We run arm-training sessions for stroke and injury patients in several clinics, and we build our own equipment. We need a floor-standing exoskeleton for one elbow. It moves or resists the forearm of a seated adult while a therapist attends.

Patients jerk and cramp. The joint must therefore yield by itself, not only when a controller reacts, and the therapist must be able to change how stiffly it holds during an exercise. If power fails, the arm may neither drop nor lock. Patient and therapist each need a latching emergency stop to ISO 13850.

The cuffs must suit different arms. Sessions last half an hour, several a day, in dry heated rooms. We may not bolt anything to the floor, and two people carry the machine between rooms.

Our workshop mills, turns, saws, welds and assembles. Local firms supply sheet metal, castings, mouldings, printed parts, extrusions, gears, springs, heat treatment, grinding, coating and circuit boards.

| Need | Target or limit |
|---|---|
| Machines a year | 5 |
| Elbow torque | 15 N m rated, 22.5 N m peak |
| Elbow speed at rated torque | 220°/s |
| Load at the wrist, forearm level | 6 kg |
| Flexion under power | at least 5 to 105° |
| Joint stiffness | from 5 N m/rad or less to 150 or more, changed within 1 s |
| Yield at the soft end | at least 15° each way |
| Power lost with 6 kg at the wrist | sinks slower than 45°/s |
| Elbow axis above floor | 600 to 800 mm |
| Feet on the floor | within 600 x 650 mm |
| Height | 1.5 m at most |
| Mass | 25 kg at most |
| Supply | 230 V; 200 W for the drives |
| Parts and work | about €15,000 each |

---

**What the arm asks of the joint**

Six kilograms at a wrist cuff 233 mm from the elbow is 6 x 9.81 x 0.233 = 13.7 N m with the forearm level. That leaves 1.3 N m of the rated 15 for the link itself, so the forearm has to be light. Rated torque at 220°/s is 15 x 3.84 = 58 W. Through a planetary gearhead of about 72% that takes an 80 W motor. I choose a brushed 48 V unit with a 156:1 head: it is a catalogue part, and simple servo drives run it.

The joint must yield without help from the controller, so a torque sensor and software alone won't do. Two opposed springs, each with its own motor, would give variable stiffness, but each motor would have to be sized for the elbow's load. One spring whose point of attack moves along a lever needs one large motor and one small one. I take that.

**Where the spring goes**

A spring between gearhead and forearm would travel through the whole flexion, and its adjusting motor with it. Instead I let the big gearmotor float. Its case is screwed to a pulley that turns in two bearings in the frame, and its shaft drives the forearm. The reaction turns the pulley 20° at most, so the spring and the small motor stay on the frame and the leads need little slack.

The reaction must reach the spring in both senses. A gear pair would swing the lever both ways and ask for a second spring. Ropes solve this: one pair runs open and one crossed to the same side of the lever, so either sense lifts it into the same die spring.

The lever's track is an arc of 57.5 mm radius about the follower's axis. The follower's two rollers, 15 mm across, have their centres 50 mm from that axis. At rest the follower therefore swings along the track without squeezing the spring. The lever's own axis also lies 50 mm from the follower's, so at 0° the rollers push through that axis and the joint is free. At a setting θ the stiffness is 72.6 N/mm x (50 mm)² x sin²θ: 1.4 N m/rad at 5°, 91 at 45° and 181 at 90°. A 20 W motor with a 231:1 head swings the follower at 170°/s.

**Ropes in a small space**

Pulley and lever axes are 58.5 mm apart, and a crossed rope needs twice its radius to be less than that. With the lever's back close by, I settle on 23.5 mm. Peak torque pulls 22.5 / 0.0235 = 957 N. A single 2.5 mm rope would bend at only 47 / 2.5 = 19 diameters, which is poor for daily use. Two 1.8 mm ropes each way bend at 26 diameters and carry 479 N each, against 2.5 kN breaking load.

The spring at full stroke gives 12.5 mm x 72.6 = 907 N, or 45 N m at 50 mm. That puts 960 N on each rope, a factor of 2.6. At soft settings two lugs on the pulley meet a frame bar at 20°, so a harder push passes the ropes by. Tension springs take up whichever pair is slack.

**Frame, shafts and bearings**

Two 6061 plates, 7 and 8 mm thick, stand 25 mm apart and hold all three axes within an outline 120 mm wide and 110 mm high. Four dowels in the outer spacer bars hold them in line. The lever is 42CrMo4 with its track hardened and ground, because hardened roller rings run on it. Pulley, lever hubs, follower and slider are 7075, milled or turned.

The forearm's output shaft runs in two 25 x 37 x 7 bearings inside the pulley, 16.5 mm apart. I allow 100 N across the wrist: 23.3 N m / 16.5 mm = 1.4 kN, against a static rating of 2.6 kN. The gearhead's shaft slides in the output shaft and passes torque by its key only. Two pins in the front plate stop the forearm at 0 and 120° of flexion, however far the pulley has yielded. The one at 0° wears a polyurethane buffer.

**Arm and cuffs**

Forearm and upper arm each have two 12 mm aluminium rods, with printed PA12 bars clamped to them and wings that turn on the rods to suit the limb. Loosening the pinch screws lets a cuff slide. A mould for each wing would serve ten parts a year, so the cost aim decides for nylon powder printing. Nylon alone is a poor seat for the drive's torque, so a 7075 core bonded into the forearm hub takes it through two dowels.

**Standing free**

A welded stand would be stiff, but it needs a jig and has fixed heights. Sawn slot profile with bought gussets costs little at five a year, and the drive and cross arm can be shifted along its slots. The column is 90 x 90 and 1,100 mm long, on a 535 mm beam and two 560 mm legs. The beam reaches further toward the arm, where the load hangs. The motor's torque closes through the wearer's arm, between the cuffs, and does not tip the stand.

**Stopping without dropping**

A holding brake would lock the patient in. Instead, a relay lays 4.7 ohms across each motor whenever a stop is struck, power fails or the elbow drive reports a fault. I estimate 24 N m s/rad of damping at the elbow, so 15 N m sinks at 0.6 rad/s, about 35°/s, and the wearer can still move slowly.

Each stop button breaks both sides of the coil circuit of two safety relays in series. One button lies in the wearer's free hand. The other stands on the column's top and is struck downward, so the blow does not tip the stand. A folded 5052 box behind the column holds the 48 V, 200 W supply, two servo drives, a brake chopper and the interface board. All units sit on one plate facing the removable back. Two wrapped bundles run to the drive, and the floating motor's leads loop over the frame.

**Building and servicing**

The drive is built on the bench: rear plate and small motor, follower, pulley, lever, then the front plate. The three front bearings slide on last with retaining compound, so no press force passes through balls. Motor and output shaft follow. Then the ropes, whose ball ends already sit in the pulley, are laid in their grooves, and their sleeves are swaged at marks made under equal pull. The finished drive hangs on the column by one screw and two nuts, all reached through the frame's windows, so it comes off whole.

**Check against the brief**

- Torque, 15 and 22.5 N m: met only from settings of 35° (60 N m/rad) and 45° upward. The lifted track pushes the follower toward soft, so I have the controller limit the elbow to about 2.5 N m at 10°. This is a shortfall at soft settings. To hold 15 N m within 20° of yield takes 15 / 0.35 = 43 N m/rad, so may soft exercises do with less torque and load?
- Load of 6 kg: met from 35° upward, though the link's own weight leaves less than 1 N m to spare; missed below.
- Speed, 220°/s: the motor's 80 W just gives it at rated torque, with nothing to spare; to be tested, and a stronger motor fitted if friction takes any of it.
- Flexion: met, 2 to 118° under power.
- Stiffness: met at the soft end, 1.4 N m/rad at 5°. At the stiff end the spring alone gives 181, but the ropes and the printed arm parts stretch in series with it. Two ropes of about 600 N/mm each (1.5 mm² x 70 kN/mm² / 175 mm) give 2 x 600 x 23.5² = 660 N m/rad, which leaves 142 at best, so 150 is missed. A stiffer die spring is needed, its rate set by a stretch test; it costs stroke. The full swing takes 90 / 170 = 0.53 s plus acceleration; to be tested.
- Yield: met at the soft end, 20° each way, from 20 to 100° of flexion; nearer the ends the forearm's stop pins cut it short. Below 15° of flexion less than the 15° asked is left toward straight, so may the yield end where the arm is straight? At the stiffest setting the spring's stroke ends it at 14°.
- Sinking without power: about 35°/s from the large motor alone. The load also turns the small motor toward soft, so the pulley yields further, up to its 20°, and the arm sinks faster meanwhile. Whether it stays under 45°/s must be worked out with both motors, then tested.
- Elbow height: met, 704 mm.
- Feet: met, 535 x 560 mm. The level forearm reaches beyond them.
- Height: met, 1,288 mm over the stop button.
- Mass: the parts add up to about 22.5 kg; within the limit, but the cover, chair clamp and stronger drive parts must fit into the 2.5 kg left; to be weighed.
- Supply: the motors are limited to 2.9 and 0.8 A at 48 V, 178 W together. The logic's 0.5 A makes it 202 W, so the controller must keep both motors from their limits at once. The computer has its own cord.
- Emergency stops: two latching buttons fitted; the circuit is to be tested.
- Cuff fit: bars slide and wings turn; to be tried on patients.
- Half-hour sessions in heated rooms: not shown. The heat of motors and box must be worked out, under the closed cover too, and the ropes' bending life tested.
- Volume: met, no piece needs its own mould or die.
- Cost: not costed. Stock profile, catalogue gearmotors and printed cuffs serve it.

Some weak spots have to go. A sideways pull of about 65 N at the upper cuff tips the stand, so it is for seated, attended use. A cramp can pull harder, so a clamp must tie the column to the patient's chair. A strap would hold only against a pull away from the chair; the clamp must hold both ways and grip the clinics' chairs, so its form is still to be worked out and its hold tested. A blow too quick for the small motor to follow can put about 10 N m on its gearhead, over its 6.3 peak. If it breaks, the arm drops by up to 20°, so it needs a head with a peak well above 10 N m and a slider guide that bears the same blow, both raised in step with the stiffer spring's rate. At stiff settings a jerk can press the spring to its full 45 N m, twice the large gearhead's peak and above the torque sensor's 30. A slip clutch must cap it, or both parts must be stronger. Braking a falling load from full speed may reach 34 N m for a moment, above the joint's 22.5 N m peak. The brake must limit its current, without mains too, so that it pulls harder than the 15 N m load but stays under 22.5; the circuit is still to be worked out. The mechanism is open, so fingers and sleeves must be kept away. A closed cover must go round the drive. The follower swings about 14 mm out past the plates, the gearmotor turns behind them and the forearm close in front, so the cover's shape is still to be worked out.

The model that follows has none of these changes yet, nor the stiffer spring. All must be in and tested before we release the machine for patients.

design.py (build123d, millimetres) builds the pieces and their assembly, and ends with product, the parts list, where each made piece names the folder of its shop programs. Its other words: bodies: what moves as one, the first standing still; joins: how the copies of a body hold; joints: a tree, each at 0 in the pose drawn; stops: copies that meet at the end of a range; couples: gears, screws, belts and cables; followers: pushed along until they touch; springs: their two ends; cables: drawn only; order: each copy with the way it comes from, and how far; show: about six seconds of the product at work; slings: cloth or cord fast to two bodies; yearly: how many are made in a year; spec: the ratings, loads, sizes and flows of such a product; drives: what moves each axis; tools: tool points with their payload. Part 1 of 5:

FILE: design.py
"""Elbow exoskeleton on a column, with a variable-stiffness drive.

The position gearmotor floats in a rope pulley and drives the forearm. Its reaction winds one of two pairs of ropes,
which lifts a curved lever into a die spring. A second gearmotor swings the spring along the lever.
"""

import functools
import math
from collections import namedtuple

from build123d import *


# ---------------------------------------------------------------- holes and flat shapes

UP, DOWN, LEFT, RIGHT, NORTH, SOUTH = (0, 0, 1), (0, 0, -1), (-1, 0, 0), (1, 0, 0), (0, 1, 0), (0, -1, 0)
ON_BASE = (Align.CENTER, Align.CENTER, Align.MIN)
PITCH = {3: 0.5, 4: 0.7, 5: 0.8, 8: 1.25}
CLEARANCE = {3: 3.4, 4: 4.5, 5: 5.5, 8: 9}
DRILL_POINT = 0.3  # height of a 118 degree point, in diameters
TIGHT, SEAT = 0.02, 0.01  # interference on the diameter: of dowels, and of bearing rings (k5, N7)
BOND = 0.03  # play on the diameter, for retaining compound
REAM_STOCK, REAM_RUN_OUT, TAP_RUN_OUT = 0.2, 0.6, 3  # mm on the diameter, mm, pitches

# kind: drilled, flat (bottomed), tapped, reamed or sunk; at: the mouths; way: out of the metal; head: countersink diameter
Holes = namedtuple("Holes", "kind d depth at way through head", defaults=(False, 0))


def polar(radius, angle, centre=(0, 0)):
    return (centre[0] + radius * math.cos(math.radians(angle)), centre[1] + radius * math.sin(math.radians(angle)))


def level(spots, z):
    return [(x, y, z) for x, y in spots]


def facing(point, way):
    return Location(Plane(point, x_dir=NORTH if abs(way[0]) > 0.9 else RIGHT, z_dir=way))


def pilot(holes):
    """Diameter and full depth of the drill that goes first."""
    if holes.kind == "tapped":
        return holes.d - PITCH[holes.d], holes.depth + TAP_RUN_OUT * PITCH[holes.d]
    if holes.kind == "reamed":
        return round(holes.d - REAM_STOCK, 1), holes.depth + REAM_RUN_OUT
    return holes.d, holes.depth


def turned(profile):
    """A solid of revolution about z, from its (r, z) corners."""
    with BuildPart() as body:
        with BuildSketch(Plane.XZ):
            with BuildLine():
                Polyline(*profile, close=True)
            make_face()
        revolve(axis=Axis.Z)
    return body.part


def cut_holes(*lists):
    for holes in lists:
        r, (first, deep) = holes.d / 2, pilot(holes)
        wall = [(holes.head / 2, 0), (r, r - holes.head / 2)] if holes.head else [(r, 0)]
        wall.append((r, -holes.depth))
        if holes.through:
            wall.append((0, -holes.depth))
        else:
            wall += [(first / 2, -holes.depth), (first / 2, -deep)] * (first < holes.d) + [(0, -deep - DRILL_POINT * first)]
        tool = turned([(0, 0), *wall])
        with Locations(*[facing(point, holes.way) for point in holes.at]):
            add(tool, mode=Mode.SUBTRACT)


def via(x, y):
    """In an outline: the side between its neighbours is an arc through this point."""
    return (x, y, None)


def outline(*corners):
    """A flat shape through corners (x, y), or (x, y, radius) where they are rounded."""
    ends = [k for k, c in enumerate(corners) if len(c) == 2 or c[2] is not None]
    with BuildSketch() as shape:
        with BuildLine():
            for a, b in zip(ends, ends[1:] + [ends[0] + len(corners)]):
                points = [corners[k % len(corners)][:2] for k in range(a, b + 1)]
                Line(*points) if len(points) == 2 else ThreePointArc(*points)
        make_face()
        for x, y, radius in [c for c in corners if len(c) == 3 and c[2]]:
            fillet(shape.vertices().sort_by_distance((x, y, 0))[0], radius)
    return shape.sketch


def slab(shape, low, high, plane=Plane.XY):
    with BuildPart() as body:
        with BuildSketch(plane.offset(low)):
            add(shape)
        extrude(amount=high - low, dir=plane.z_dir)
    return body.part


def block(x0, x1, y0, y1, z0, z1, mode=Mode.ADD):
    with Locations((x0, y0, z0)):
        Box(x1 - x0, y1 - y0, z1 - z0, align=Align.MIN, mode=mode)


def round_bar(d, low, high, centre=(0, 0), mode=Mode.ADD):
    with Locations((*centre, low)):
        Cylinder(d / 2, high - low, align=ON_BASE, mode=mode)


# ---------------------------------------------------------------- stand

CELL, SLOT, LIP, SLOT_DEPTH, CORE_HOLE, PROFILE_R = 45, 10, 4.5, 13, 10, 3  # profiles of the 45 series, slot 10
HALF_COLUMN = CELL
SLOT_LINES = (-CELL / 2, CELL / 2)
COLUMN_LENGTH = 1100
BEAM_LENGTH, LEG_X = 535, (-264, 226)
LEG_LENGTH = 560
BEAM_TOP = 2 * CELL
GUSSET_WALL, GUSSET_CHEEK, GUSSET_BLEND = 6, 4, 2
FOOT_GUSSET_R, FOOT_GUSSET_W, FOOT_BOLT = 75, 88, 55
LEG_GUSSET_L, LEG_GUSSET_W, LEG_BOLT = 42, 41, 28
BAR_T, BAR_H, BAR_LENGTH = 20, 40, 292  # cross arm and box rail, a 20 x 40 profile with slot 5
ARM_START, ARM_V = -48, 223  # the cross arm's free end and centre line, across and along the upper arm
ARM_SLOT, ARM_SLOT_W = (56, 173), 8.4
RAIL_Z, RAIL_SCREWS, RAIL_WALL, RAIL_ACCESS = 508, (-110, 72, 110), 4.5, 10

# ---------------------------------------------------------------- drive: x to the column, y up, z to the arm; A at the origin

ELBOW_Z, ELBOW_TO_COLUMN = 704, 73
ARC = 50  # A to B, and B to the roller's centre
A, B, E = (0, 0), (-ARC, 0), (20, -55)
REAR_T, GAP, FRONT_T = 7, 25, 8
FACE = GAP + FRONT_T
PLAY = 0.5  # between layers that pass each other
TOP, BOTTOM, NOSE, HEEL, CHIN, SHIN = 26, -84, -69, 51, -19.5, -10
PLATE_OUTLINE = ((NOSE, TOP), (NOSE, CHIN), (-28, CHIN, 6), (SHIN, -37.5, 10), (SHIN, BOTTOM, 2), (HEEL, BOTTOM), (HEEL, TOP))
MOUNT_X, END_T = E[0] + ELBOW_TO_COLUMN, 8
SPACER_X, SPACER_H, SPACER_Y, SPACER_SCREW, SPACER_CORNER = 37, 15, (18.5, -16, -76.5), 5.5, 6
SPACER_LENGTH = MOUNT_X - END_T - SPACER_X
END_SCREW_PITCH, MOUNT_BOLTS = 12, (1.25, -35, -58)
CORNER_BLOCK, CORNER_AT = 10, (-5, -79)
POST_BLOCK, POST_AT, POST_X = (NOSE, -55, 16, TOP), (-61, 21), -65.5
TAIL_WAY = (-62.8, 19.5)  # inner corner of the step under the post block, which slider and rail enter at the stiff settings
FRAME_SCREWS = [(SPACER_X + SPACER_SCREW, y) for y in SPACER_Y] + [CORNER_AT, POST_AT]
SPACER_DOWEL, DOWEL_OUT = 10.5, 4.5  # the outer bars are reamed right through; their dowels hold the two plates in line
FRAME_DOWELS = [(SPACER_X + SPACER_DOWEL, y) for y in SPACER_Y[::2]]
LEAD_IN = 0.3

Bearing = namedtuple("Bearing", "bore outer width")
PULLEY_BEARING = Bearing(40, 50, 6)  # 6708
LEVER_BEARING = Bearing(35, 47, 7)  # 6807
LEVER_REAR_BEARING = Bearing(35, 44, 5)  # 6707
FOLLOWER_BEARING = Bearing(20, 27, 4)  # 6704
FOLLOWER_REAR_BEARING = Bearing(12, 18, 4)  # 6701
OUTPUT_BEARING = Bearing(25, 37, 7)  # 6805, static rating 2.6 kN; two carry the forearm, with 1.1 kN at peak torque and 1.4 kN at 100 N across the wrist
ROLLER = Bearing(10, 15, 4)  # 6700
SHOULDER = 1.25  # radial, on one ring only
KEEPER_OUT = 2.3  # a keeper screw stands so far outside its bearing; its head laps the outer ring
KEEPERS = [polar(bearing.outer / 2 + KEEPER_OUT, a, centre) for bearing, centre, angles in (
    (LEVER_BEARING, A, (42, 150, 210, 270, 344)), (FOLLOWER_BEARING, B, (39, 129, 219, 309)), (PULLEY_BEARING, E, (41, 139, 212, 328))) for a in angles]
STOP_R, STOP_ANGLE, STOP_PIN, DEFLECTION = 31.5, -2, 4, 20
ELBOW_STOP_R, ELBOW_STOP_ANGLES, ELBOW_PIN = 30, (29, -126), (5, 18)  # two pins end the forearm's swing at 0 and 120 degrees of flexion
BUFFER, BUFFER_Z = (ELBOW_PIN[0], 10, 8), FACE + 2  # polyurethane on the pin that ends the stretch; it gives 2 degrees under the peak torque
ELBOW_STOPS = [polar(ELBOW_STOP_R, a, E) for a in ELBOW_STOP_ANGLES]
READER_SCREWS = [(22, -20), (28.5, -20)]
ENCODER_SCREWS, EARTH_AT = [(-26, 0), (26, 0)], (-64, -14.5)

# gearmotors
POSITION_HEAD, POSITION_MOTOR, POSITION_SHAFT = (42, 67), (35, 70), (12, 29.5)  # diameter, length
POSITION_PILOT, POSITION_PCD, POSITION_COLLAR = 28, 35, 4  # the catalogue flange of a 42 mm planetary gearhead, with 4 x M4
POSITION_FACE, PILOT_H = -10.5, 2
STIFFNESS_HEAD, STIFFNESS_MOTOR, STIFFNESS_PILOT, STIFFNESS_SHAFT, STIFFNESS_PCD = (32, 40), (22, 47), 16, (8, 20), 26
MOTOR_ENCODER, SHAFT_FLAT = 7, 3
KEY, KEY_LENGTH, KEY_FLOOR, KEYWAY_TO, KEY_Z = 4, 20, 3.5, 7.8, 6.5  # DIN 6885 A on a 12 mm shaft
POSITION_SCREWS = [polar(POSITION_PCD / 2, a) for a in range(0, 360, 90)]
STIFFNESS_SCREWS = [polar(STIFFNESS_PCD / 2, a) for a in range(45, 360, 90)]

FRONT_SEATS = [(A, LEVER_BEARING), (B, FOLLOWER_BEARING), (E, PULLEY_BEARING)]
REAR_SEATS = [(A, LEVER_REAR_BEARING), (B, FOLLOWER_REAR_BEARING), (E, PULLEY_BEARING)]
FRONT_PLATE_HOLES = [
    Holes("drilled", CLEARANCE[3], FRONT_T, level(FRAME_SCREWS, FACE), UP, True),
    Holes("sunk", CLEARANCE[3], FRONT_T, level([(-38, 21)], FACE), UP, True, 4.8),
    Holes("sunk", 4, FRONT_T, level([(-30, y) for y in (8, 0, -5)], FACE), UP, True, 4.8),
    Holes("tapped", 3, FRONT_T, level(KEEPERS + READER_SCREWS, FACE), UP, True),
    Holes("reamed", STOP_PIN - TIGHT, FRONT_T, level([polar(STOP_R, STOP_ANGLE)], FACE), UP, True),
    Holes("reamed", ELBOW_PIN[0] - TIGHT, FRONT_T, level(ELBOW_STOPS, FACE), UP, True),
    Holes("reamed", 3, DOWEL_OUT + PLAY, level(FRAME_DOWELS, GAP), DOWN)]
REAR_PLATE_HOLES = [
    Holes("drilled", CLEARANCE[3], REAR_T, level(FRAME_SCREWS, 0), UP, True),
    Holes("sunk", CLEARANCE[3], REAR_T, level([(B[0] + x, y) for x, y in STIFFNESS_SCREWS], 0), UP, True, 6.3),
    Holes("tapped", 3, REAR_T, level(ENCODER_SCREWS + [EARTH_AT], 0), UP, True),
    Holes("reamed", 3, REAR_T, level(FRAME_DOWELS, 0), UP, True)]
END_SCREWS = [(x, y) for y in SPACER_Y for x in (-END_SCREW_PITCH / 2, END_SCREW_PITCH / 2)]
END_PLATE_HOLES = [
    Holes("sunk", CLEARANCE[4], END_T, level(END_SCREWS, END_T), UP, True, 9),
    Holes("drilled", CLEARANCE[8], END_T, level([(0, y) for y in MOUNT_BOLTS], END_T), UP, True)]


def spacer_ends(spot):
    return [Holes("tapped", 3, 8, level([spot], GAP), UP), Holes("tapped", 3, 8, level([spot], 0), DOWN)]


# rope stage: two ropes side by side pull each way, each in a groove of its own
ROPE, ROPE_R = 1.8, 23.5  # 7 x 19 galvanised rope of grade 2160 that breaks at 2.5 kN, greased and pre-stretched
RIM_Z, PAIR_PITCH, ROPE_PITCH = (PLAY, 21.5), 10.7, 4.1
MID_Z = sum(RIM_Z) / 2
PAIR_Z, IN_PAIR = (MID_Z - PAIR_PITCH / 2, MID_Z + PAIR_PITCH / 2), (-ROPE_PITCH / 2, ROPE_PITCH / 2)
ROPE_Z = [z + aside for z in PAIR_Z for aside in IN_PAIR]
ROPE_FLOOR, GROOVE_W = ROPE_R - ROPE / 2, 2
BALL, ROPE_SLEEVE = 4.5, (3.5, 9)  # swaged ends: a ball in the pulley, a sleeve in the fixture
BALL_ANGLES = 2 * (-80, -100)  # the balls lie on the ropes' own line, and neighbours are staggered
BALLS = [(*polar(ROPE_R, a), z) for a, z in zip(BALL_ANGLES, ROPE_Z)]
PULLEY_R, CUP_R, CUP_FLOOR, CLAMP_FLAT = 24.5, 17.75, 3.5, 25.8
PULLEY_LUG_R, PULLEY_LUG_ROOT = 28.5, 5.2  # two lugs on the rim meet the lowest spacer bar at full deflection, so that a harder push passes the ropes by
# The rear output bearing locates the forearm both ways: the cones of two set screws wedge a thrust ring against its outer ring. The front one floats
OUTPUT_Z = (11, 27.5)
PULLEY_NOSE, LAND_R, LAND_END = OUTPUT_Z[1] + OUTPUT_BEARING.width, 23.25, FACE - PULLEY_BEARING.width - PLAY
BETWEEN_BEARINGS = (OUTPUT_Z[0] + OUTPUT_BEARING.width, OUTPUT_Z[1])
THRUST_BORE, THRUST_NECK_R, THRUST_CONE, BEARING_SPACER = 32, 17.3, 22, (25.1, 28)
THRUST_SCREW, THRUST_POINT, THRUST_SCREW_Z, THRUST_ANGLES = (3, 5), 0.4, 23.4, (205, 295)  # a key reaches both from under the frame
THRUST_TIP = OUTPUT_BEARING.outer / 2 + THRUST_CONE + THRUST_POINT - THRUST_SCREW_Z
# The gearhead's bolt circle would run under the pulley's bearing seat, so a flange takes it; the flange's boss is screwed into the pulley
MOTOR_FLANGE_R, MOTOR_FLANGE_TOP, BOSS_R, BOSS_TOP, BOSS_BORE, BOSS_PCD, HEAD_ROOM = 23, -PULLEY_BEARING.width - PLAY, 17, -0.5, 21, 28, 10.4
BOSS_SCREWS = [polar(BOSS_PCD / 2, a) for a in range(45, 360, 90)]
MOTOR_FLANGE_HOLES = [
    Holes("sunk", CLEARANCE[4], MOTOR_FLANGE_TOP - POSITION_FACE, level(POSITION_SCREWS, MOTOR_FLANGE_TOP), UP, True, 9),
    Holes("tapped", 4, BOSS_TOP - POSITION_FACE, level(BOSS_SCREWS, BOSS_TOP), UP, True)]
CHANNELS = [(z - GROOVE_W / 2, z + GROOVE_W / 2) for z in ROPE_Z]
CLAMP = (12, 19, 4)  # its screw ends 1.3 short of the rear output bearing
SPACER_HOLES = spacer_ends((SPACER_SCREW, 0)) + [
    Holes("reamed", 3 - TIGHT, GAP, [(SPACER_DOWEL, 0, GAP)], UP, True),
    Holes("tapped", 4, 10, [(SPACER_LENGTH, 0, (GAP + s * END_SCREW_PITCH) / 2) for s in (-1, 1)], RIGHT)]
CORNER_HOLES = spacer_ends((0, 0))
POST_HOLES = spacer_ends(POST_AT) + [Holes("tapped", 3, TOP - TAIL_WAY[1], [(POST_X, TOP, z) for z in PAIR_Z], NORTH, True)]
PULLEY_HOLES = [
    Holes("drilled", CLEARANCE[4], CUP_FLOOR - BOSS_TOP, level(BOSS_SCREWS, BOSS_TOP), DOWN, True),
    Holes("tapped", 3, CLAMP_FLAT - CUP_R + PLAY, [(0, -CLAMP_FLAT, MID_Z)], SOUTH, True),
    Holes("flat", BALL + 0.1, CLAMP_FLAT + BALLS[0][1] + BALL / 2, [(x, -CLAMP_FLAT, z) for x, _, z in BALLS], SOUTH, True)]
THRUST_HOLES = [Holes("tapped", THRUST_SCREW[0], LAND_R - CUP_R, [(*polar(LAND_R, a), THRUST_SCREW_Z)], (*polar(1, a), 0), True) for a in THRUST_ANGLES]
CLAMP_HOLES = [Holes("drilled", CLEARANCE[3], CLAMP[2], [(0, 0, CLAMP[2])], UP, True)]

# output: shaft, ring encoder and torque sensor
SHAFT_END, COLLAR_TOP = POSITION_FACE + POSITION_SHAFT[1], POSITION_FACE + POSITION_COLLAR
# The gearhead's shaft slides in the sleeve (12 E8) and clears it at both ends, so that its key passes torque and nothing else
SLEEVE_R, SLEEVE_BORE, SLEEVE_START, SLEEVE_END, RECESS_R = 9.75, POSITION_SHAFT[0] + 0.05, COLLAR_TOP + PLAY, SHAFT_END + PLAY, 8.5
CIRCLIP_T, CIRCLIP_GROOVE, SEAT_START = 1.2, (23.9, 1.3), OUTPUT_Z[0] - 3  # DIN 471, 25 x 1.2
FLANGE_R, FLANGE_Z, RING_R, RING_W = 21, (35.5, 42.5), 24, 4
RING_Z = FLANGE_Z[1] - RING_W
DISC_R, ELBOW_LUG_R, CRADLE_R, RING_ROOM = 22.5, 33, 2.6, 1  # a lug on the flange meets the buffer, or cradles the other stop pin
SENSOR_D, SENSOR_T, SENSOR_SEAT, SENSOR_PCD, HUB_PCD, SOCKET_ANGLE, SOCKET_END, SOCKET_Z = 44, 13, 6, 36, 26, 163, 36, 6
SENSOR_SCREWS = [polar(SENSOR_PCD / 2, a + 22.5) for a in range(0, 360, 90)]
HUB_SCREWS = [polar(HUB_PCD / 2, a) for a in range(0, 360, 90)]
SENSOR_DOWELS, SENSOR_DOWEL, DOWEL_IN = [polar(HUB_PCD / 2, a) for a in (135, 315)], (4, 12), 6  # hardened, and pressed into the hub's core: 69 MPa of shear at peak torque
OUTPUT_HOLES = [Holes("tapped", 3, FLANGE_Z[1] - FLANGE_Z[0], level(SENSOR_SCREWS, FLANGE_Z[1]), UP, True)]
HOLDER_OUTLINE, HOLDER_T = ((14, -29.5), (32, -29.5), (32, -16, 1), (19, -16), (14, -21)), FLANGE_Z[1] - FACE
READER = (E[0] - 4, E[0] + 4, E[1] + RING_R + 0.3, E[1] + RING_R + 4.3, RING_Z, FLANGE_Z[1])

# lever
WEB_Z = (RIM_Z[1], GAP - PLAY)
TRACK_R, BACK_R, CORE_R, CORE_TOP = ARC + ROLLER.outer / 2, 63.8, 18.7, 9.5
TIP_ANGLE = -81
TONGUE_ANGLE = -91  # a thin tongue carries the track on to the stiffest setting
LUG_R, NOTCH_R = 34, 26
CUTTER_R, DEEP_CUTTER_R = 3.2, 4.2  # inside corners, a little over cutters of 6 and 8
RIM_R, RIM_END, RIM_ARM, RIM_UNDER = 24.7, -38, -22, 15
HUB_CIRCLE, HUB_FACE, HUB_DISH, HUB_BORE, SPIGOT, MAGNET_FACE = 14, FACE + 0.5, 17, 7, 12, -8.5
CORE_SCREW, RIM_SCREW = polar(HUB_CIRCLE, -9), polar(HUB_CIRCLE, 83)
WEB_SCREWS = [polar(HUB_CIRCLE, a) for a in (133, 201, 270)]
FRONT_DOWEL = [polar(HUB_CIRCLE, 25)]
REAR_DOWELS = [polar(HUB_CIRCLE, a) for a in (20, -38)]
ARM_SCREW, ADJUSTER_SCREWS = (-11, 19), (-7, -17)
WEB_T = WEB_Z[1] - WEB_Z[0]
LEVER_HOLES = [
    Holes("tapped", 4, WEB_T, level(WEB_SCREWS, WEB_Z[1]), UP, True),
    Holes("tapped", 4, WEB_Z[1] - PLAY, level([CORE_SCREW], WEB_Z[1]), UP, True),
    Holes("drilled", CLEARANCE[4], WEB_T, level([RIM_SCREW], WEB_Z[1]), UP, True),
    Holes("sunk", CLEARANCE[3], WEB_T, level([ARM_SCREW], WEB_Z[1]), UP, True, 6.3),
    Holes("reamed", SPIGOT, WEB_T, level([A], WEB_Z[1]), UP, True),
    Holes("reamed", 3 - TIGHT, 6, level(FRONT_DOWEL, WEB_Z[1]), UP),
    Holes("reamed", 3 - TIGHT, 6, level(REAR_DOWELS, PLAY), DOWN)]
RIM_HOLES = [
    Holes("tapped", 4, WEB_Z[0] - PLAY, level([RIM_SCREW], WEB_Z[0]), UP, True),
    Holes("tapped", 3, 6, level([ARM_SCREW], WEB_Z[0]), UP),
    Holes("tapped", 3, RIM_R - RIM_UNDER, [(x, RIM_R, MID_Z) for x in ADJUSTER_SCREWS], NORTH, True)]
FRONT_HUB_HOLES = [
    Holes("drilled", CLEARANCE[4], HUB_FACE - WEB_Z[1], level([CORE_SCREW, RIM_SCREW] + WEB_SCREWS, HUB_FACE), UP, True),
    Holes("reamed", 3, HUB_FACE - WEB_Z[1], level(FRONT_DOWEL, HUB_FACE), UP, True)]
REAR_HUB_HOLES = [
    Holes("drilled", CLEARANCE[4], PLAY + LEVER_REAR_BEARING.width, level([CORE_SCREW, RIM_SCREW], PLAY), UP, True),
    Holes("reamed", 3, PLAY + LEVER_REAR_BEARING.width, level(REAR_DOWELS, PLAY), UP, True)]
ADJUSTER_X, ADJUSTER_WALL, ADJUSTER_T, ADJUSTER_W, ADJUSTER_SLOT, JACK_Y = -32, 5, 3, 20, 20.4, 18
KEY_WAY = (3, TAIL_WAY[1])  # width and top of the channel under the post block, through which a key reaches the jack screw
ADJUSTER_HOLES = [
    Holes("drilled", ROPE + 0.4, ADJUSTER_WALL, [(ADJUSTER_X, ROPE_R, z) for z in ROPE_Z], LEFT, True),
    Holes("tapped", 3, ADJUSTER_WALL, [(ADJUSTER_X, JACK_Y, MID_Z)], LEFT, True)]
FIXTURE_L, FIXTURE_W, FIXTURE_Y, FIXTURE_SCREWS = 14, 9.5, (-3.5, 5), (-2.7, -7)
FIXTURE_STEP = (-9.5, 2.8)  # inner corner of the step in its tail, which passes under the spring when the lever lifts
SLEEVE_SEAT, SLEEVE_SCREWS = ROPE_SLEEVE[0] + 0.1, [(FIXTURE_SCREWS[1], z) for z in IN_PAIR]  # both sleeves bear on the floor of one slot, and a set screw keeps each in it
FIXTURE_HOLES = [
    Holes("tapped", 3, FIXTURE_Y[1] - FIXTURE_Y[0], [(x, FIXTURE_Y[1], z) for x, z in [(FIXTURE_SCREWS[0], 0)] + SLEEVE_SCREWS], NORTH, True),
    Holes("drilled", ROPE + 0.2, FIXTURE_L - ROPE_SLEEVE[1], [(0, 0, z) for z in IN_PAIR], RIGHT, True)]
TENSION_D, TENSION_WIRE, TENSION_COILS, TENSION_INITIAL = 6.5, 0.6, 23, 1  # close wound, with a full eye at each end and its initial tension in N
TENSION_EYE = TENSION_D - TENSION_WIRE
TENSION_FREE = (TENSION_COILS + 1) * TENSION_WIRE + 2 * TENSION_EYE  # over the eyes
POST_D, POST_NECK, POST_NECK_L, POST_HEAD, POST_SLOT = 3, 2, 1.2, 2, (0.5, 0.8)  # spring anchors: the eye lies in a groove under the slotted head
FRAME_POST_L, FIXTURE_POST_L = 25, 12
FRAME_GROOVE, FIXTURE_GROOVE = (POST_X, 43), (ADJUSTER_X + FIXTURE_SCREWS[0], 35.5)  # the spring slopes at rest and lies level at full lift
EYE_REACH = Vector(POST_NECK / 2 + TENSION_WIRE, 0)
TENSION_ENDS = Vector(FRAME_GROOVE) - EYE_REACH, Vector(FIXTURE_GROOVE) + EYE_REACH
TENSION_LINE = TENSION_ENDS[1] - TENSION_ENDS[0]
TENSION_LENGTH = TENSION_LINE.length

# follower: x from B to the roller, -y to the guide
FOLLOWER_ANGLE, FOLLOWER_RANGE, STROKE = 77, 90, 12
BRACKET_TOP, BRACKET_T, BRACKET_R = WEB_Z[0] - PLAY, 3, 11
SOFT_EAR, STIFF_EAR = 18, (-7, -12)  # two ears of the bracket meet the post block at 0 and 90 degrees
SPRING_Z = (PLAY + BRACKET_TOP) / 2
SPRING_D, SPRING_BORE, SPRING_FREE, SPRING_WIRE, SPRING_TURNS, SPRING_RATE = 19.6, 10.2, 32, 2.8, 5.5, 72.6  # ISO 10243 blue, 20 x 32
SPRING_SEATS, GUIDE_D, GUIDE_L, GUIDE_STUD = (6, 37.5), 9.5, 4, (5, 3.5)
SHIM = (10, 16, 0.5)  # 0 to 1.2 thick, picked to give the spring 0.5 of preload
SLIDER_SEAT = SPRING_SEATS[1] + SHIM[2]
RAIL_Y, RAIL_X, RAIL_LENGTH, RAIL_PITCH, CARRIAGE_X = -21.5, 14.5, 43, 20, 8  # miniature guide, size 9
GUIDE_H, CARRIAGE_SCREWS = 10, [(x, y) for x in (-5, 5) for y in (-7.5, 7.5)]
SLIDER_TOP, SLIDER_EDGE, SLIDER_BACK, OVERTRAVEL = BRACKET_TOP - BRACKET_T - GUIDE_H, -13.2, -29, 0.3
SLIDER_UNDER = 2 * PLAY  # it passes over the lever's rear hub
RAIL_W, RAIL_FIT, RAIL_SHOULDER = 9, 0.02, 1.2  # the rail lies in a groove, whose flanks take the roller's side force
TONGUE_Z, TONGUE_R, ROLLER_POCKET, PIN_D = (7, 14.5), 7, 8.1, 11.5
ROLLER_Z = (TONGUE_Z[0] - PLAY - ROLLER.width, TONGUE_Z[1] + PLAY)
CAP_T, CAP_SPIGOT = 1.5, 7
TRAVEL_PIN = (0, 4)  # x and z of the pin that ends the slider's travel
JOURNAL_PCD, JOURNAL_FACE = 14, FACE
JOURNAL_SCREWS = [polar(JOURNAL_PCD / 2, a) for a in (90, 270)]
SET_SCREW_Z = (4.5, 11)
BRACKET_HOLES = [
    Holes("reamed", STIFFNESS_SHAFT[0], BRACKET_TOP + FOLLOWER_REAR_BEARING.width, [(0, 0, -FOLLOWER_REAR_BEARING.width)], DOWN, True),
    Holes("tapped", 3, 9.5, level(JOURNAL_SCREWS, BRACKET_TOP), UP),
    Holes("sunk", CLEARANCE[3], BRACKET_T, level([(CARRIAGE_X + x, RAIL_Y + y) for x, y in CARRIAGE_SCREWS], BRACKET_TOP), UP, True, 6.3),
    Holes("tapped", 5, 8, [(-BRACKET_R, 0, z) for z in SET_SCREW_Z], LEFT, True),
    Holes("reamed", 3 - TIGHT, 4, [(TRAVEL_PIN[0], -BRACKET_R, TRAVEL_PIN[1])], SOUTH)]
RAIL_HOLES = [(RAIL_X + s * RAIL_PITCH / 2, RAIL_Y) for s in (-1, 1)]
SLIDER_HOLES = [
    Holes("tapped", 3, SLIDER_TOP - SLIDER_UNDER, level(RAIL_HOLES, SLIDER_TOP), UP, True),
    Holes("reamed", PIN_D, TONGUE_Z[1] - TONGUE_Z[0], [(ARC, 0, TONGUE_Z[1])], UP, True),
    Holes("reamed", GUIDE_STUD[0], GUIDE_STUD[1], [(SLIDER_SEAT, 0, SPRING_Z)], LEFT),
    Holes("drilled", CLEARANCE[3], 15, [(TRAVEL_PIN[0], SLIDER_BACK, TRAVEL_PIN[1])], SOUTH, True)]  # lets the travel pin in
JOURNAL_HOLES = [
    Holes("drilled", CLEARANCE[3], JOURNAL_FACE - BRACKET_TOP, level(JOURNAL_SCREWS, JOURNAL_FACE), UP, True),
    Holes("tapped", 3, 6, level([polar(JOURNAL_PCD / 2, a) for a in (0, 180)], JOURNAL_FACE), UP, head=4.4),
    Holes("drilled", 2, 4, level([polar(JOURNAL_PCD / 2, a) for a in (125, 235)], JOURNAL_FACE), UP),
    Holes("drilled", 4, 1.5, [(0, 0, JOURNAL_FACE)], UP)]

# ---------------------------------------------------------------- arm: x across, y to the wearer, z along the rods from the elbow

FOREARM_ANGLE, UPPER_ANGLE, FLEXION = 34.5, 7.5, 120
ROD_D, ROD_LENGTH, ROD_START, ROD_SCREW, UPPER_ROD_START = 12, 310, -17, 20, 137
ROD_BORE, KNUCKLE_BORE = 12.1, 12.5
FOREARM_RODS, UPPER_RODS = 55, 60
HUB_W, HUB_T, HUB_Z, HUB_RECESS = 77, 22, (-29, 32), 2
# The hub's four screws clamp the core to the sensor through steel sleeves, metal on metal
HUB_CORE, HUB_CORE_R, HUB_GLUE, HUB_RELIEF = (36, 50, 11), 5, 0.2, 0.3
HUB_SLEEVE, HUB_WASHER = (4.3, 6, 6), (4.3, 9, 0.8)
HUB_CORE_HOLES = [
    Holes("drilled", HUB_SLEEVE[0], HUB_CORE[2], level(HUB_SCREWS, 0), DOWN, True),
    Holes("drilled", 8, HUB_CORE[2], [(0, 0, 0)], DOWN, True),
    Holes("reamed", SENSOR_DOWEL[0] - TIGHT, HUB_CORE[2], level(SENSOR_DOWELS, 0), DOWN, True)]
ROD_PLANE = FLANGE_Z[1] + SENSOR_T - HUB_RECESS + HUB_T / 2  # in the drive's z
CUFF_BAR_W, CUFF_BAR_T, CUFF_BAR_H, CUFF_GAP, CUFF_DIP, CUFF_SEAT, NUT_SEAT = 84, 22, 17, 32, 6, 5, -7.5
CUFF_SCREW_INSET, CUFF_COLLAR = 16.5, (15, 1.5)
SLIT = 2  # in the cuff bars and the rod clamps: the jaws grip the rod before they meet
KNUCKLE_R, WING_T, WING_ROOT, WING_SLOT, TIP_SLOT, TIP_BAR = 13, 5, 19, 4, 5, 10
STRAP_W, STRAP_T, STRAP_OFF = 30, 1.2, 0.7
ROD_CLAMP, ROD_CLAMP_SCREWS, ROD_CLAMP_SEAT = (46, 20, 30), 30, 9

# z: place along the rods; r, sweep, height: the wings' curve; closed: how far the left and the right wing are swung in
Cuff = namedtuple("Cuff", "z rods r sweep height slots pitch closed")
UPPER_CUFF = Cuff(-170, UPPER_RODS, 68, 112, 50, 5, 22, (55, -9))
MIDDLE_CUFF = Cuff(103, FOREARM_RODS, 62, 99, 46, 4, 20, (101, -36))
WRIST_CUFF = Cuff(233, FOREARM_RODS, 60, 71, 46, 3, 14, (49, 33))

# ---------------------------------------------------------------- box: from its front, lower, left corner

SHEET, BEND_R = 1.5, 1.5
BOX_AT, BOX_D, BOX_H = (-145, HALF_COLUMN + BAR_T, 220), 77, 328
BOX_W = 200
BOX_LIP, SIDE_FLANGE, SIDE_STRIP, SIDE_FLANGE_Y = 15, 16, 13, (3.5, 70)
STRIP_TOP = RAIL_Z - BAR_H / 2 - BOX_AT[2] - 2
BOX_SCREW_IN, BOX_SCREW_Y, BACK_SCREW_X, TAPPING_PILOT, TAPPING_CLEAR = 10.5, (15, 60), (25, 100, 175), 2.2, 3.4
VENT, VENT_Y, VENT_Z = (19, 3.5), 40, range(229, 290, 8)
GLAND_HOLE, TOP_GLANDS, LEFT_GLAND, RIGHT_GLAND = 20.2, [(35, 38), (75, 38)], (39, 307), (56, 105)
STOP_GLAND, PENDANT_GLAND, RESET_AT, RESET_HOLE = (143, 38), (165, 50), (172, 38), 16.2
EARTH_STUD, BOND_STUD, STUD_D = (109, 48), (110, 14), 4  # clinched into the roof: the protective earth's points inward, the computer's outward
INLET_AT, INLET_CUT = (22, 55), (27.5, 47.5)  # IEC 60320 C14
# All units are screwed to a mounting plate, with their terminals toward the open back
PANEL_OUTLINE, PANEL_T = ((5, 18, 2), (152, 18, 2), (152, 82, 3), (190, 82, 2), (190, 277, 2), (111, 277, 2), (111, 304, 2), (14, 304, 2), (14, 277, 2), (5, 277, 2)), 2
PANEL_SCREWS, STANDOFF = [(10, 24), (10, 262), (140, 24), (128.5, 262), (125, 130)], (4.2, 8)
PANEL_FACE = STANDOFF[1] + PANEL_T
SUPPLY_AT, SUPPLY, SUPPLY_HOLES = (160.5, 179), (194, 55, 26), [(x, y) for x in (-75, 75) for y in (-18, 18)]
SERVO_AT, SERVO, SERVO_HOLES = [(67, 164), (67, 96)], (100, 64, 24), [(-42, -22), (42, 22)]
CHOPPER_AT, CHOPPER, CHOPPER_HOLES = (64, 39.5), (94, 41, 35), [(-40, 0), (40, 0)]
BOARD_AT, BOARD, BOARD_MIDDLE, BOARD_T = (70, 238), (108, 104), (0, 14), 1.6
BOARD_HOLES = [(x, y) for x in (-49, 0, 49) for y in (-33, 33)] + [(-36, 61), (49, 61)]
BOARD_PINS = {"J1": (-48, 20), "J2": (-38, -32), "J3": (-24.5, -32), "J4": (22, 16), "J5": (35, 9), "J6": (47, 2.75), "J7": (35, -19), "J8": (47, -19), "J9": (22, -2), "J10": (-11, -32),
              "J11": (14, 16), "J12": (-20, 59), "J13": (-20, 45), "J14": (34, 52)}
ENCODER_BOARD, ENCODER_STAND, ENCODER_PLUG = (61, 24), 4, (-14, 0)
COMPUTER = (63, 143, BOX_AT[1], BOX_AT[1] + 150, 351, 542)
BACK_Y = BOX_D - SHEET
FRONT_WALL_HOLES = ([(x - BOX_AT[0], RAIL_Z - BOX_AT[2], CLEARANCE[8]) for x in SLOT_LINES] + [(RAIL_SCREWS[0] - BOX_AT[0], RAIL_Z - BOX_AT[2], CLEARANCE[5])]
                    + [(x, z, STANDOFF[0]) for x, z in PANEL_SCREWS])
SIDE_SCREWS = [(x, y) for x in (BOX_SCREW_IN, BOX_W - BOX_SCREW_IN) for y in BOX_SCREW_Y]
SIDE_PILOTS = [(x, y, TAPPING_PILOT) for x, y in SIDE_SCREWS]
FLOOR_HOLES = SIDE_PILOTS + [(*PENDANT_GLAND, GLAND_HOLE)]
ROOF_HOLES = SIDE_PILOTS + [(x, y, GLAND_HOLE) for x, y in TOP_GLANDS + [STOP_GLAND]] + [(*RESET_AT, RESET_HOLE), (*EARTH_STUD, STUD_D), (*BOND_STUD, STUD_D)]
BACK_SCREWS = [(x, z) for x in BACK_SCREW_X for z in (BOX_SCREW_IN, BOX_H - BOX_SCREW_IN)]
SUPPLY_SCREWS = [(SUPPLY_AT[0] - y, SUPPLY_AT[1] - x) for x, y in SUPPLY_HOLES]
SERVO_SCREWS = [(cx - x, cz + y) for cx, cz in SERVO_AT for x, y in SERVO_HOLES]
CHOPPER_SCREWS = [(CHOPPER_AT[0] - x, CHOPPER_AT[1] + y) for x, y in CHOPPER_HOLES]
BOARD_STANDOFFS = [(BOARD_AT[0] - x, BOARD_AT[1] + y) for x, y in BOARD_HOLES]

# Two stop buttons, each in a box of its own (ISO 13850). The wearer holds one in the free hand, on a 2 m lead.
# The operator's stands on the column's top and is struck downward, so that the blow cannot tip the stand
STATION_W, STATION_H, STATION_BASE, STATION_WALL, STATION_ENTRY = 68, 53, 27, 2.5, 8
STATION_HOLES, STOP_HOLE = [(x, y) for x in (20, -20) for y in (-27, 27)], 22.3
LID_SCREWS, LID_SEAT, LID_INSERT, LID_POST = [(x, y) for x in (-28.5, 28.5) for y in (-28.5, 28.5)], 49.5, 10, 8
COLUMN_CAP, COLUMN_CAP_T, COLUMN_CAP_SCREW = (100, 50), 6, 25  # a stock angle, which lies on the column and is screwed to its side
COLUMN_CAP_HOLES = [
    Holes("tapped", 4, COLUMN_CAP_T, [(HALF_COLUMN + COLUMN_CAP_T - x, y, 0) for x, y in STATION_HOLES], DOWN, True),
    Holes("drilled", CLEARANCE[4], COLUMN_CAP_T, [(0, y, COLUMN_CAP_T + COLUMN_CAP_SCREW) for y in SLOT_LINES], LEFT, True)]

# the two bundles from the drive to the box, in the product's frame, and their spiral wrap
BUNDLE_D, WRAP_T, WRAP_W, WRAP_PITCH, WRAP_ENDS = 12, 1.5, 10, 12, (14, 12)
TIE_T, TIE_W, TIE_TURNS = 1.4, 16, 3
MOTOR_BUNDLE = [(-73, 12, 773), (-74, 19, 735), (-78, 45, 678), (-94, 62, 646), (-126, 77, 620), (-163, 92, 591), (-189, 104, 565), (-195, 104, 543)]
SIGNAL_BUNDLE = [(-163, 19, 786), (-157, 44, 764), (-157, 78, 718), (-160, 100, 682), (-163, 103, 650), (-152, 103, 622), (-126, 103, 602)]


# ================================================================ stand

def t_slot(opening, lip, width, shoulder, floor, depth):
    """A slot that opens upward at y = 0."""
    half = [(opening / 2, 1), (opening / 2, -lip), (width / 2, -lip), (width / 2, -shoulder), (floor / 2, -depth)]
    return outline(*half, *[(-x, y) for x, y in half[::-1]])


def hollow(reach):
    """The room between two cores of a 45 series profile."""
    quarter = [(14.5, reach - 12), (10, reach - 7), (10, reach)]
    half = quarter + [(-x, y) for x, y in quarter[::-1]]
    return outline(*half, *[(-x, -y) for x, y in half])

def large_section(across, along):
    """A light profile of the 45 series, so many cells each way."""
    w, h = across * CELL, along * CELL
    slot = t_slot(SLOT, LIP, 20, 8.5, 11, SLOT_DEPTH)
    with BuildSketch() as section:
        RectangleRounded(w, h, PROFILE_R)
        for turn, cells, reach in ((0, across, h), (90, along, w), (180, across, h), (270, along, w)):
            with Locations(Rot(0, 0, turn) * Pos(0, reach / 2)):
                with GridLocations(CELL, 0, cells, 1):
                    add(slot, mode=Mode.SUBTRACT)
                if cells == 2:  # two fine lines run down a wide face
                    with GridLocations(19, 0, 2, 1):
                        RegularPolygon(0.6, 4, mode=Mode.SUBTRACT)
            if cells == 2 and turn < 180:
                add(hollow(reach / 2 - 2.5), rotation=turn, mode=Mode.SUBTRACT)
        with GridLocations(CELL, CELL, across, along):
            Circle(CORE_HOLE / 2, mode=Mode.SUBTRACT)
        with GridLocations(w - 13, h - 13, 2, 2):
            RectangleRounded(7.6, 7.6, 1.5, mode=Mode.SUBTRACT)
    return section.sketch


def small_section():
    """The 20 x 40 profile."""
    slot = t_slot(5, 1.8, 9, 3.4, 4.6, 6.3)
    with BuildSketch() as section:
        RectangleRounded(BAR_T, BAR_H, 1.5)
        for turn, cells, reach in ((0, 1, BAR_H), (90, 2, BAR_T), (180, 1, BAR_H), (270, 2, BAR_T)):
            with Locations(Rot(0, 0, turn) * Pos(0, reach / 2)):
                with GridLocations(BAR_T, 0, cells, 1):
                    add(slot, mode=Mode.SUBTRACT)
        with GridLocations(0, BAR_T, 1, 2):
            Circle(2.1, mode=Mode.SUBTRACT)
        inside = BAR_T / 2 - RAIL_WALL
        half = [(inside, -3.6), (inside, 3.6), (3.2, 6), (-3.2, 6)]
        add(outline(*half, *[(-x, -y) for x, y in half]), mode=Mode.SUBTRACT)
    return section.sketch


def make_column():
    return slab(large_section(2, 2), 0, COLUMN_LENGTH)


def make_column_cap():
    """Its corner runs along y, and its long leg along x."""
    (long, short), t = COLUMN_CAP, COLUMN_CAP_T
    with BuildPart() as cap:
        add(slab(outline((0, 0), (long, 0), (long, t), (t, t), (t, short), (0, short)), -HALF_COLUMN, HALF_COLUMN, Plane.XZ))
        cut_holes(*COLUMN_CAP_HOLES)
    return cap.part


def make_beam():
    return slab(large_section(2, 1), 0, BEAM_LENGTH, Plane.YZ)


def make_leg():
    return slab(large_section(1, 1), -LEG_LENGTH / 2, LEG_LENGTH / 2)


ARM_HOLES = [Holes("tapped", 4, RAIL_WALL, [(s * UPPER_RODS / 2 + t * ROD_CLAMP_SCREWS / 2, BAR_T / 2, 0) for s in (-1, 1) for t in (-1, 1)], NORTH, True)]
BOX_RAIL_HOLES = [
    Holes("drilled", 8.5, BAR_T, [(x, -BAR_T / 2, 0) for x in SLOT_LINES], SOUTH, True),
    Holes("drilled", CLEARANCE[5], BAR_T, [(x, -BAR_T / 2, 0) for x in RAIL_SCREWS], SOUTH, True),
    Holes("flat", RAIL_ACCESS, BAR_T - RAIL_WALL, [(x, -BAR_T / 2, 0) for x in RAIL_SCREWS], SOUTH, True)]


def make_cross_arm():
    with BuildPart() as arm:
        add(slab(small_section(), ARM_START, ARM_START + BAR_LENGTH, Plane.YZ))
        with BuildSketch(Plane.XZ):
            with Locations((sum(ARM_SLOT) / 2, 0)):
                SlotOverall(ARM_SLOT[1] - ARM_SLOT[0], ARM_SLOT_W)
        extrude(amount=BAR_T, both=True, mode=Mode.SUBTRACT)
        cut_holes(*ARM_HOLES)
    return arm.part


def make_box_rail():
    with BuildPart() as rail:
        add(slab(small_section(), -BAR_LENGTH / 2, BAR_LENGTH / 2, Plane.YZ))
        cut_holes(*BOX_RAIL_HOLES)
    return rail.part


def gusset(side, reach, width, bolts, foot, upright):
    """A die-cast angle with two cheeks: its corner along y, its legs along x and z."""
    with BuildPart() as angle:
        add(slab(side, -width / 2, width / 2, Plane.XZ))
        add(gusset_room(reach, width), mode=Mode.SUBTRACT)
        cut_holes(Holes("drilled", CLEARANCE[8], GUSSET_WALL, [(foot, y, 0) for y in bolts], DOWN, True),
                  Holes("drilled", CLEARANCE[8], GUSSET_WALL, [(0, y, upright) for y in bolts], LEFT, True))
    return angle.part


def gusset_room(reach, width):
    """The hollow between the cheeks, with its blends."""
    with BuildPart() as room:
        block(GUSSET_WALL, 2 * reach, GUSSET_CHEEK - width / 2, width / 2 - GUSSET_CHEEK, GUSSET_WALL, 2 * reach)
        fillet(room.edges(), GUSSET_BLEND)
    return room.part


def make_foot_gusset():
    side = outline((0, 0), (FOOT_GUSSET_R, 0), via(*polar(FOOT_GUSSET_R, 45)), (0, FOOT_GUSSET_R))
    return gusset(side, FOOT_GUSSET_R, FOOT_GUSSET_W, SLOT_LINES, FOOT_BOLT, FOOT_BOLT)


def make_leg_gusset():
    side = outline((0, 0), (LEG_GUSSET_L, 0), (LEG_GUSSET_L, GUSSET_WALL), (GUSSET_WALL, LEG_GUSSET_L), (0, LEG_GUSSET_L))
    return gusset(side, LEG_GUSSET_L, LEG_GUSSET_W, [0], LEG_BOLT, CELL / 2)


# ================================================================ frame of the drive

def seat_land(bearing):
    """Diameter of the hole through the shoulder that backs a bearing's outer ring."""
    return STIFFNESS_PILOT if bearing is FOLLOWER_REAR_BEARING else bearing.outer - 2 * SHOULDER


def side_plate(low, high, seats, holes):
    with BuildPart() as plate:
        add(slab(outline(*PLATE_OUTLINE), low, high))
        for centre, bearing in seats:
            r, land, floor = bearing.outer / 2, seat_land(bearing) / 2, high - bearing.width
            seat = turned([(0, high), (r + LEAD_IN, high), (r, high - LEAD_IN), (r, floor), (land, floor), (land, low), (0, low)])
            with Locations(centre):
                add(seat, mode=Mode.SUBTRACT)
        cut_holes(*holes)
    return plate.part


def make_front_plate():
    return side_plate(GAP, FACE, FRONT_SEATS, FRONT_PLATE_HOLES)


def make_rear_plate():
    return side_plate(-REAR_T, 0, REAR_SEATS, REAR_PLATE_HOLES)


def make_end_plate():
    with BuildPart() as plate:
        block(-GAP / 2, GAP / 2, BOTTOM, TOP, 0, END_T)
        cut_holes(*END_PLATE_HOLES)
    return plate.part


def make_spacer_bar():
    h = SPACER_H / 2
    with BuildPart() as bar:  # the cut corner clears the pulley
        add(slab(outline((0, -h), (SPACER_LENGTH, -h), (SPACER_LENGTH, h), (SPACER_CORNER, h), (0, h - SPACER_CORNER)), 0, GAP))
        cut_holes(*SPACER_HOLES)
    return bar.part


def make_corner_block():
    with BuildPart() as corner:
        with BuildSketch():
            RectangleRounded(CORNER_BLOCK, CORNER_BLOCK, 2)
        extrude(amount=GAP)
        cut_holes(*CORNER_HOLES)
    return corner.part


def make_post_block():
    with BuildPart() as post:
        block(*POST_BLOCK, 0, GAP)
        block(NOSE, TAIL_WAY[0], POST_BLOCK[2], TAIL_WAY[1], 0, GAP, Mode.SUBTRACT)
        block(*POST_BLOCK[:3], KEY_WAY[1], MID_Z - KEY_WAY[0] / 2, MID_Z + KEY_WAY[0] / 2, Mode.SUBTRACT)
        cut_holes(*POST_HOLES)
    return post.part


# ================================================================ pulley and output

def pulley_profile():
    """Outside from the rear to the front, then inside from the front to the rear. The rear bearing is pressed on, the front one bonded. As turned, the lugs are still a full collar."""
    rear, seat, back, front = (PULLEY_BEARING.bore + SEAT) / 2, (PULLEY_BEARING.bore - BOND) / 2, -PULLEY_BEARING.width, FACE - PULLEY_BEARING.width
    inner, floor, shoulder, nose = OUTPUT_BEARING.outer / 2, OUTPUT_Z[0], PULLEY_BEARING.bore / 2 + SHOULDER, PULLEY_NOSE
    outside = [(rear - LEAD_IN, back), (rear, back + LEAD_IN), (rear, 0), (shoulder, 0), (shoulder, RIM_Z[0]), (PULLEY_LUG_R, RIM_Z[0]), (PULLEY_LUG_R, RIM_Z[1]), (LAND_R, RIM_Z[1]),
               (LAND_R, LAND_END), (shoulder, LAND_END), (shoulder, front), (seat, front), (seat, nose - LEAD_IN), (seat - LEAD_IN, nose)]
    inside = [(inner + LEAD_IN, nose), (inner, nose - LEAD_IN), (inner, floor), (CUP_R, floor), (CUP_R, CUP_FLOOR), (BOSS_BORE / 2, CUP_FLOOR),
              (BOSS_BORE / 2, BOSS_TOP), (BOSS_R, BOSS_TOP), (BOSS_R, back + LEAD_IN), (BOSS_R + LEAD_IN, back)]
    return outside, inside


def pulley_rim():
    """The lower lug holds the ropes' balls and meets the spacer bar's end; the one at the side meets the bar's top. Each lands flat."""
    end, top, turn = SPACER_X - E[0] - 0.02, SPACER_Y[2] + SPACER_H / 2 - E[1] + 0.02, math.radians(DEFLECTION)
    heel_x, heel_y = polar(PULLEY_R, -math.degrees(math.acos(end / PULLEY_R)) - DEFLECTION)
    toe = (end - CLAMP_FLAT * math.sin(turn)) / math.cos(turn)
    (root_x, root_y), (tip_x, tip_y) = (polar(r, math.degrees(math.asin(top / r)) + DEFLECTION) for r in (PULLEY_R, PULLEY_LUG_R))
    return outline((-heel_x, heel_y, PULLEY_LUG_ROOT), (-toe, -CLAMP_FLAT), (toe, -CLAMP_FLAT), (heel_x, heel_y, PULLEY_LUG_ROOT), via(*polar(PULLEY_R, -45)),
                   (root_x, root_y, PULLEY_LUG_ROOT), (tip_x, tip_y), via(PULLEY_LUG_R, 0), (tip_x, -tip_y), (root_x, -root_y, PULLEY_LUG_ROOT), via(0, PULLEY_R))


def make_pulley():
    outside, inside = pulley_profile()
    far = PULLEY_LUG_R + 1
    with BuildPart() as pulley:
        add(turned(outside + inside))
        with BuildSketch(Plane.XY.offset(RIM_Z[0])):
            Circle(far)
            add(pulley_rim(), mode=Mode.SUBTRACT)
        extrude(amount=RIM_Z[1] - RIM_Z[0], mode=Mode.SUBTRACT)
        for low, high in CHANNELS:
            add(turned([(ROPE_FLOOR, low), (far, low), (far, high), (ROPE_FLOOR, high)]), mode=Mode.SUBTRACT)
        cut_holes(*PULLEY_HOLES, *THRUST_HOLES)
    return pulley.part


def motor_flange_profile():
    boss, recess, floor = BOSS_R - 0.015, POSITION_PILOT / 2, POSITION_FACE + PILOT_H + 0.2
    outside = [(MOTOR_FLANGE_R, POSITION_FACE), (MOTOR_FLANGE_R, MOTOR_FLANGE_TOP), (boss, MOTOR_FLANGE_TOP), (boss, BOSS_TOP - LEAD_IN), (boss - LEAD_IN, BOSS_TOP)]
    inside = [(BOSS_BORE / 2, BOSS_TOP), (BOSS_BORE / 2, floor), (recess, floor), (recess, POSITION_FACE + LEAD_IN), (recess + LEAD_IN, POSITION_FACE)]
    return outside, inside


def make_motor_flange():
    outside, inside = motor_flange_profile()
    with BuildPart() as flange:
        add(turned(outside + inside))
        for centre in POSITION_SCREWS:  # lets the countersunk heads pass the boss
            round_bar(HEAD_ROOM, MOTOR_FLANGE_TOP, BOSS_TOP, centre, Mode.SUBTRACT)
        cut_holes(*MOTOR_FLANGE_HOLES)
    return flange.part


def make_rope_clamp():
    """Seats on the pulley's flat; it shuts the four balls in."""
    with BuildPart() as clamp:
        with BuildSketch():
            RectangleRounded(CLAMP[0], CLAMP[1], 2)
        extrude(amount=CLAMP[2])
        cut_holes(*CLAMP_HOLES)
    return clamp.part


def output_profile():
    """As turned: the lug, its disc and the magnet ring's seat are still a full collar."""
    seat, bore = (OUTPUT_BEARING.bore + SEAT) / 2, SLEEVE_BORE / 2
    outside = [(SLEEVE_R - LEAD_IN, SLEEVE_START), (SLEEVE_R, SLEEVE_START + LEAD_IN), (SLEEVE_R, SEAT_START), (seat - LEAD_IN, SEAT_START), (seat, SEAT_START + LEAD_IN), (seat, PULLEY_NOSE),
               (seat + SHOULDER, PULLEY_NOSE), (seat + SHOULDER, FLANGE_Z[0]), (ELBOW_LUG_R, FLANGE_Z[0]), (ELBOW_LUG_R, FLANGE_Z[1])]
    inside = [(RECESS_R + LEAD_IN, FLANGE_Z[1]), (RECESS_R, FLANGE_Z[1] - LEAD_IN), (RECESS_R, SLEEVE_END), (bore, SLEEVE_END), (bore, SLEEVE_START + LEAD_IN), (bore + LEAD_IN, SLEEVE_START)]
    return outside, inside


def elbow_lug():
    """The disc under the magnet ring, and its lug, with a cradle for the bare pin and a flat face for the buffer; x runs across the forearm."""
    straight, bent = ELBOW_STOP_ANGLES[0] + UPPER_ANGLE, ELBOW_STOP_ANGLES[1] + UPPER_ANGLE + FLEXION  # where each pin meets the lug
    centre = polar(CRADLE_R - ELBOW_PIN[0] / 2 - 0.02, bent - 90, polar(ELBOW_STOP_R, bent))
    root, tip = polar(CRADLE_R, bent + 140, centre), polar(CRADLE_R, bent + 60, centre)
    aside = BUFFER[1] / 2 + 0.02
    heel, toe = (polar(aside, straight - 90, polar(r, straight)) for r in (math.sqrt(DISC_R ** 2 - aside ** 2), ELBOW_LUG_R + 1.5))
    return outline((*polar(DISC_R, bent - 9), CUTTER_R), root, via(*polar(CRADLE_R, bent + 90, centre)), tip, polar(3.5, bent, tip), toe, (*heel, CUTTER_R), via(-DISC_R, 0))


def make_output_shaft():
    outside, inside = output_profile()
    rim, room, top = FLANGE_R - 0.02, RING_R + RING_ROOM, FLANGE_Z[1]
    floor, near = CIRCLIP_GROOVE[0] / 2, OUTPUT_Z[0] - CIRCLIP_GROOVE[1]
    with BuildPart() as shaft:
        add(turned(outside + inside))
        with BuildSketch(Plane.XY.offset(FLANGE_Z[0])):
            Circle(ELBOW_LUG_R + 3)
            add(elbow_lug(), mode=Mode.SUBTRACT)
        extrude(amount=top - FLANGE_Z[0], mode=Mode.SUBTRACT)
        add(turned([(rim, RING_Z), (room, RING_Z), (room, top), (rim - LEAD_IN, top), (rim, top - LEAD_IN)]), mode=Mode.SUBTRACT)  # the magnet ring's seat
        add(turned([(floor, near), (floor + 1, near), (floor + 1, OUTPUT_Z[0]), (floor, OUTPUT_Z[0])]), mode=Mode.SUBTRACT)  # the circlip's groove
        block(0, KEYWAY_TO, -KEY / 2, KEY / 2, SLEEVE_START, SLEEVE_END, Mode.SUBTRACT)
        cut_holes(*OUTPUT_HOLES)
    return shaft.part


def thrust_profile():
    """It slides in the pulley's bore, and stops short of the front bearing."""
    seat, start, end = OUTPUT_BEARING.outer / 2, BETWEEN_BEARINGS[0], BETWEEN_BEARINGS[1] - LEAD_IN
    r = seat - 0.02
    outside = [(r - LEAD_IN, start), (r, start + LEAD_IN), (r, THRUST_CONE + seat - r), (THRUST_NECK_R, THRUST_CONE + seat - THRUST_NECK_R), (THRUST_NECK_R, end)]
    return outside, [(THRUST_BORE / 2, end), (THRUST_BORE / 2, start)]


def make_thrust_ring():
    outside, inside = thrust_profile()
    return turned(outside + inside)


def bearing_spacer_profile():
    (start, end), (bore, r) = BETWEEN_BEARINGS, (d / 2 for d in BEARING_SPACER)
    return [(r, start), (r, end)], [(bore + LEAD_IN, end), (bore, end - LEAD_IN), (bore, start)]


def make_bearing_spacer():  # between the two inner rings
    outside, inside = bearing_spacer_profile()
    return turned(outside + inside)


def make_reader_holder():
    with BuildPart() as holder:
        add(slab(outline(*HOLDER_OUTLINE), FACE, FACE + HOLDER_T))
        block(READER[0] - 0.2, READER[1] + 0.2, *READER[2:], Mode.SUBTRACT)
        cut_holes(Holes("drilled", CLEARANCE[3], HOLDER_T, level(READER_SCREWS, FACE + HOLDER_T), UP, True))
    return holder.part


# ================================================================ lever

def crossing(radius):
    """Where a circle about B meets the rim of the lever's core, below the line AB."""
    x = (radius ** 2 - CORE_R ** 2 - ARC ** 2) / (2 * ARC)
    return (x, -math.sqrt(CORE_R ** 2 - x * x))


def beside_pin(radius, angle, side):
    """A point on a stop face, which lies along the pin's radius at that angle."""
    return polar(side * (STOP_PIN / 2 + 0.02), angle + 90, polar(radius, angle))


CORE_CORNER = (math.sqrt(CORE_R ** 2 - CORE_TOP ** 2), CORE_TOP)


def make_curved_lever(grinding_stock=0):
    track, back_stop = TRACK_R - grinding_stock, STOP_ANGLE + DEFLECTION
    rib = outline((B[0] + math.sqrt(track ** 2 - CORE_TOP ** 2), CORE_TOP), via(*polar(track, -45, B)), polar(track, TONGUE_ANGLE, B), polar(TRACK_R + 2.5, TONGUE_ANGLE, B),
                  polar(BACK_R, TIP_ANGLE, B), via(*polar(BACK_R, -45, B)), (*crossing(BACK_R), DEEP_CUTTER_R), via(CORE_R, 0), (*CORE_CORNER, DEEP_CUTTER_R + 0.5))
    web = outline(polar(BACK_R, TIP_ANGLE, B), via(*polar(BACK_R, -45, B)), (*polar(BACK_R, -22, B), 5), (*polar(LUG_R, -18), 2),
                  beside_pin(LUG_R, STOP_ANGLE, -1), (*beside_pin(NOTCH_R, STOP_ANGLE, -1), CUTTER_R), (*beside_pin(NOTCH_R, back_stop, 1), CUTTER_R), beside_pin(LUG_R, back_stop, 1),
                  (*polar(LUG_R, 34), 2), (8, RIM_R, 10), (RIM_ARM, RIM_R), (RIM_ARM, 12, 10), (-18.5, -18), via(-25.5, -36.5), (*polar(ARC - 1, -77, B), 2), (*polar(ARC + 4, TIP_ANGLE, B), 3))
    with BuildPart() as lever:
        add(slab(rib, PLAY, WEB_Z[0]))
        add(slab(web, *WEB_Z))
        cut_holes(*LEVER_HOLES)
    return lever.part
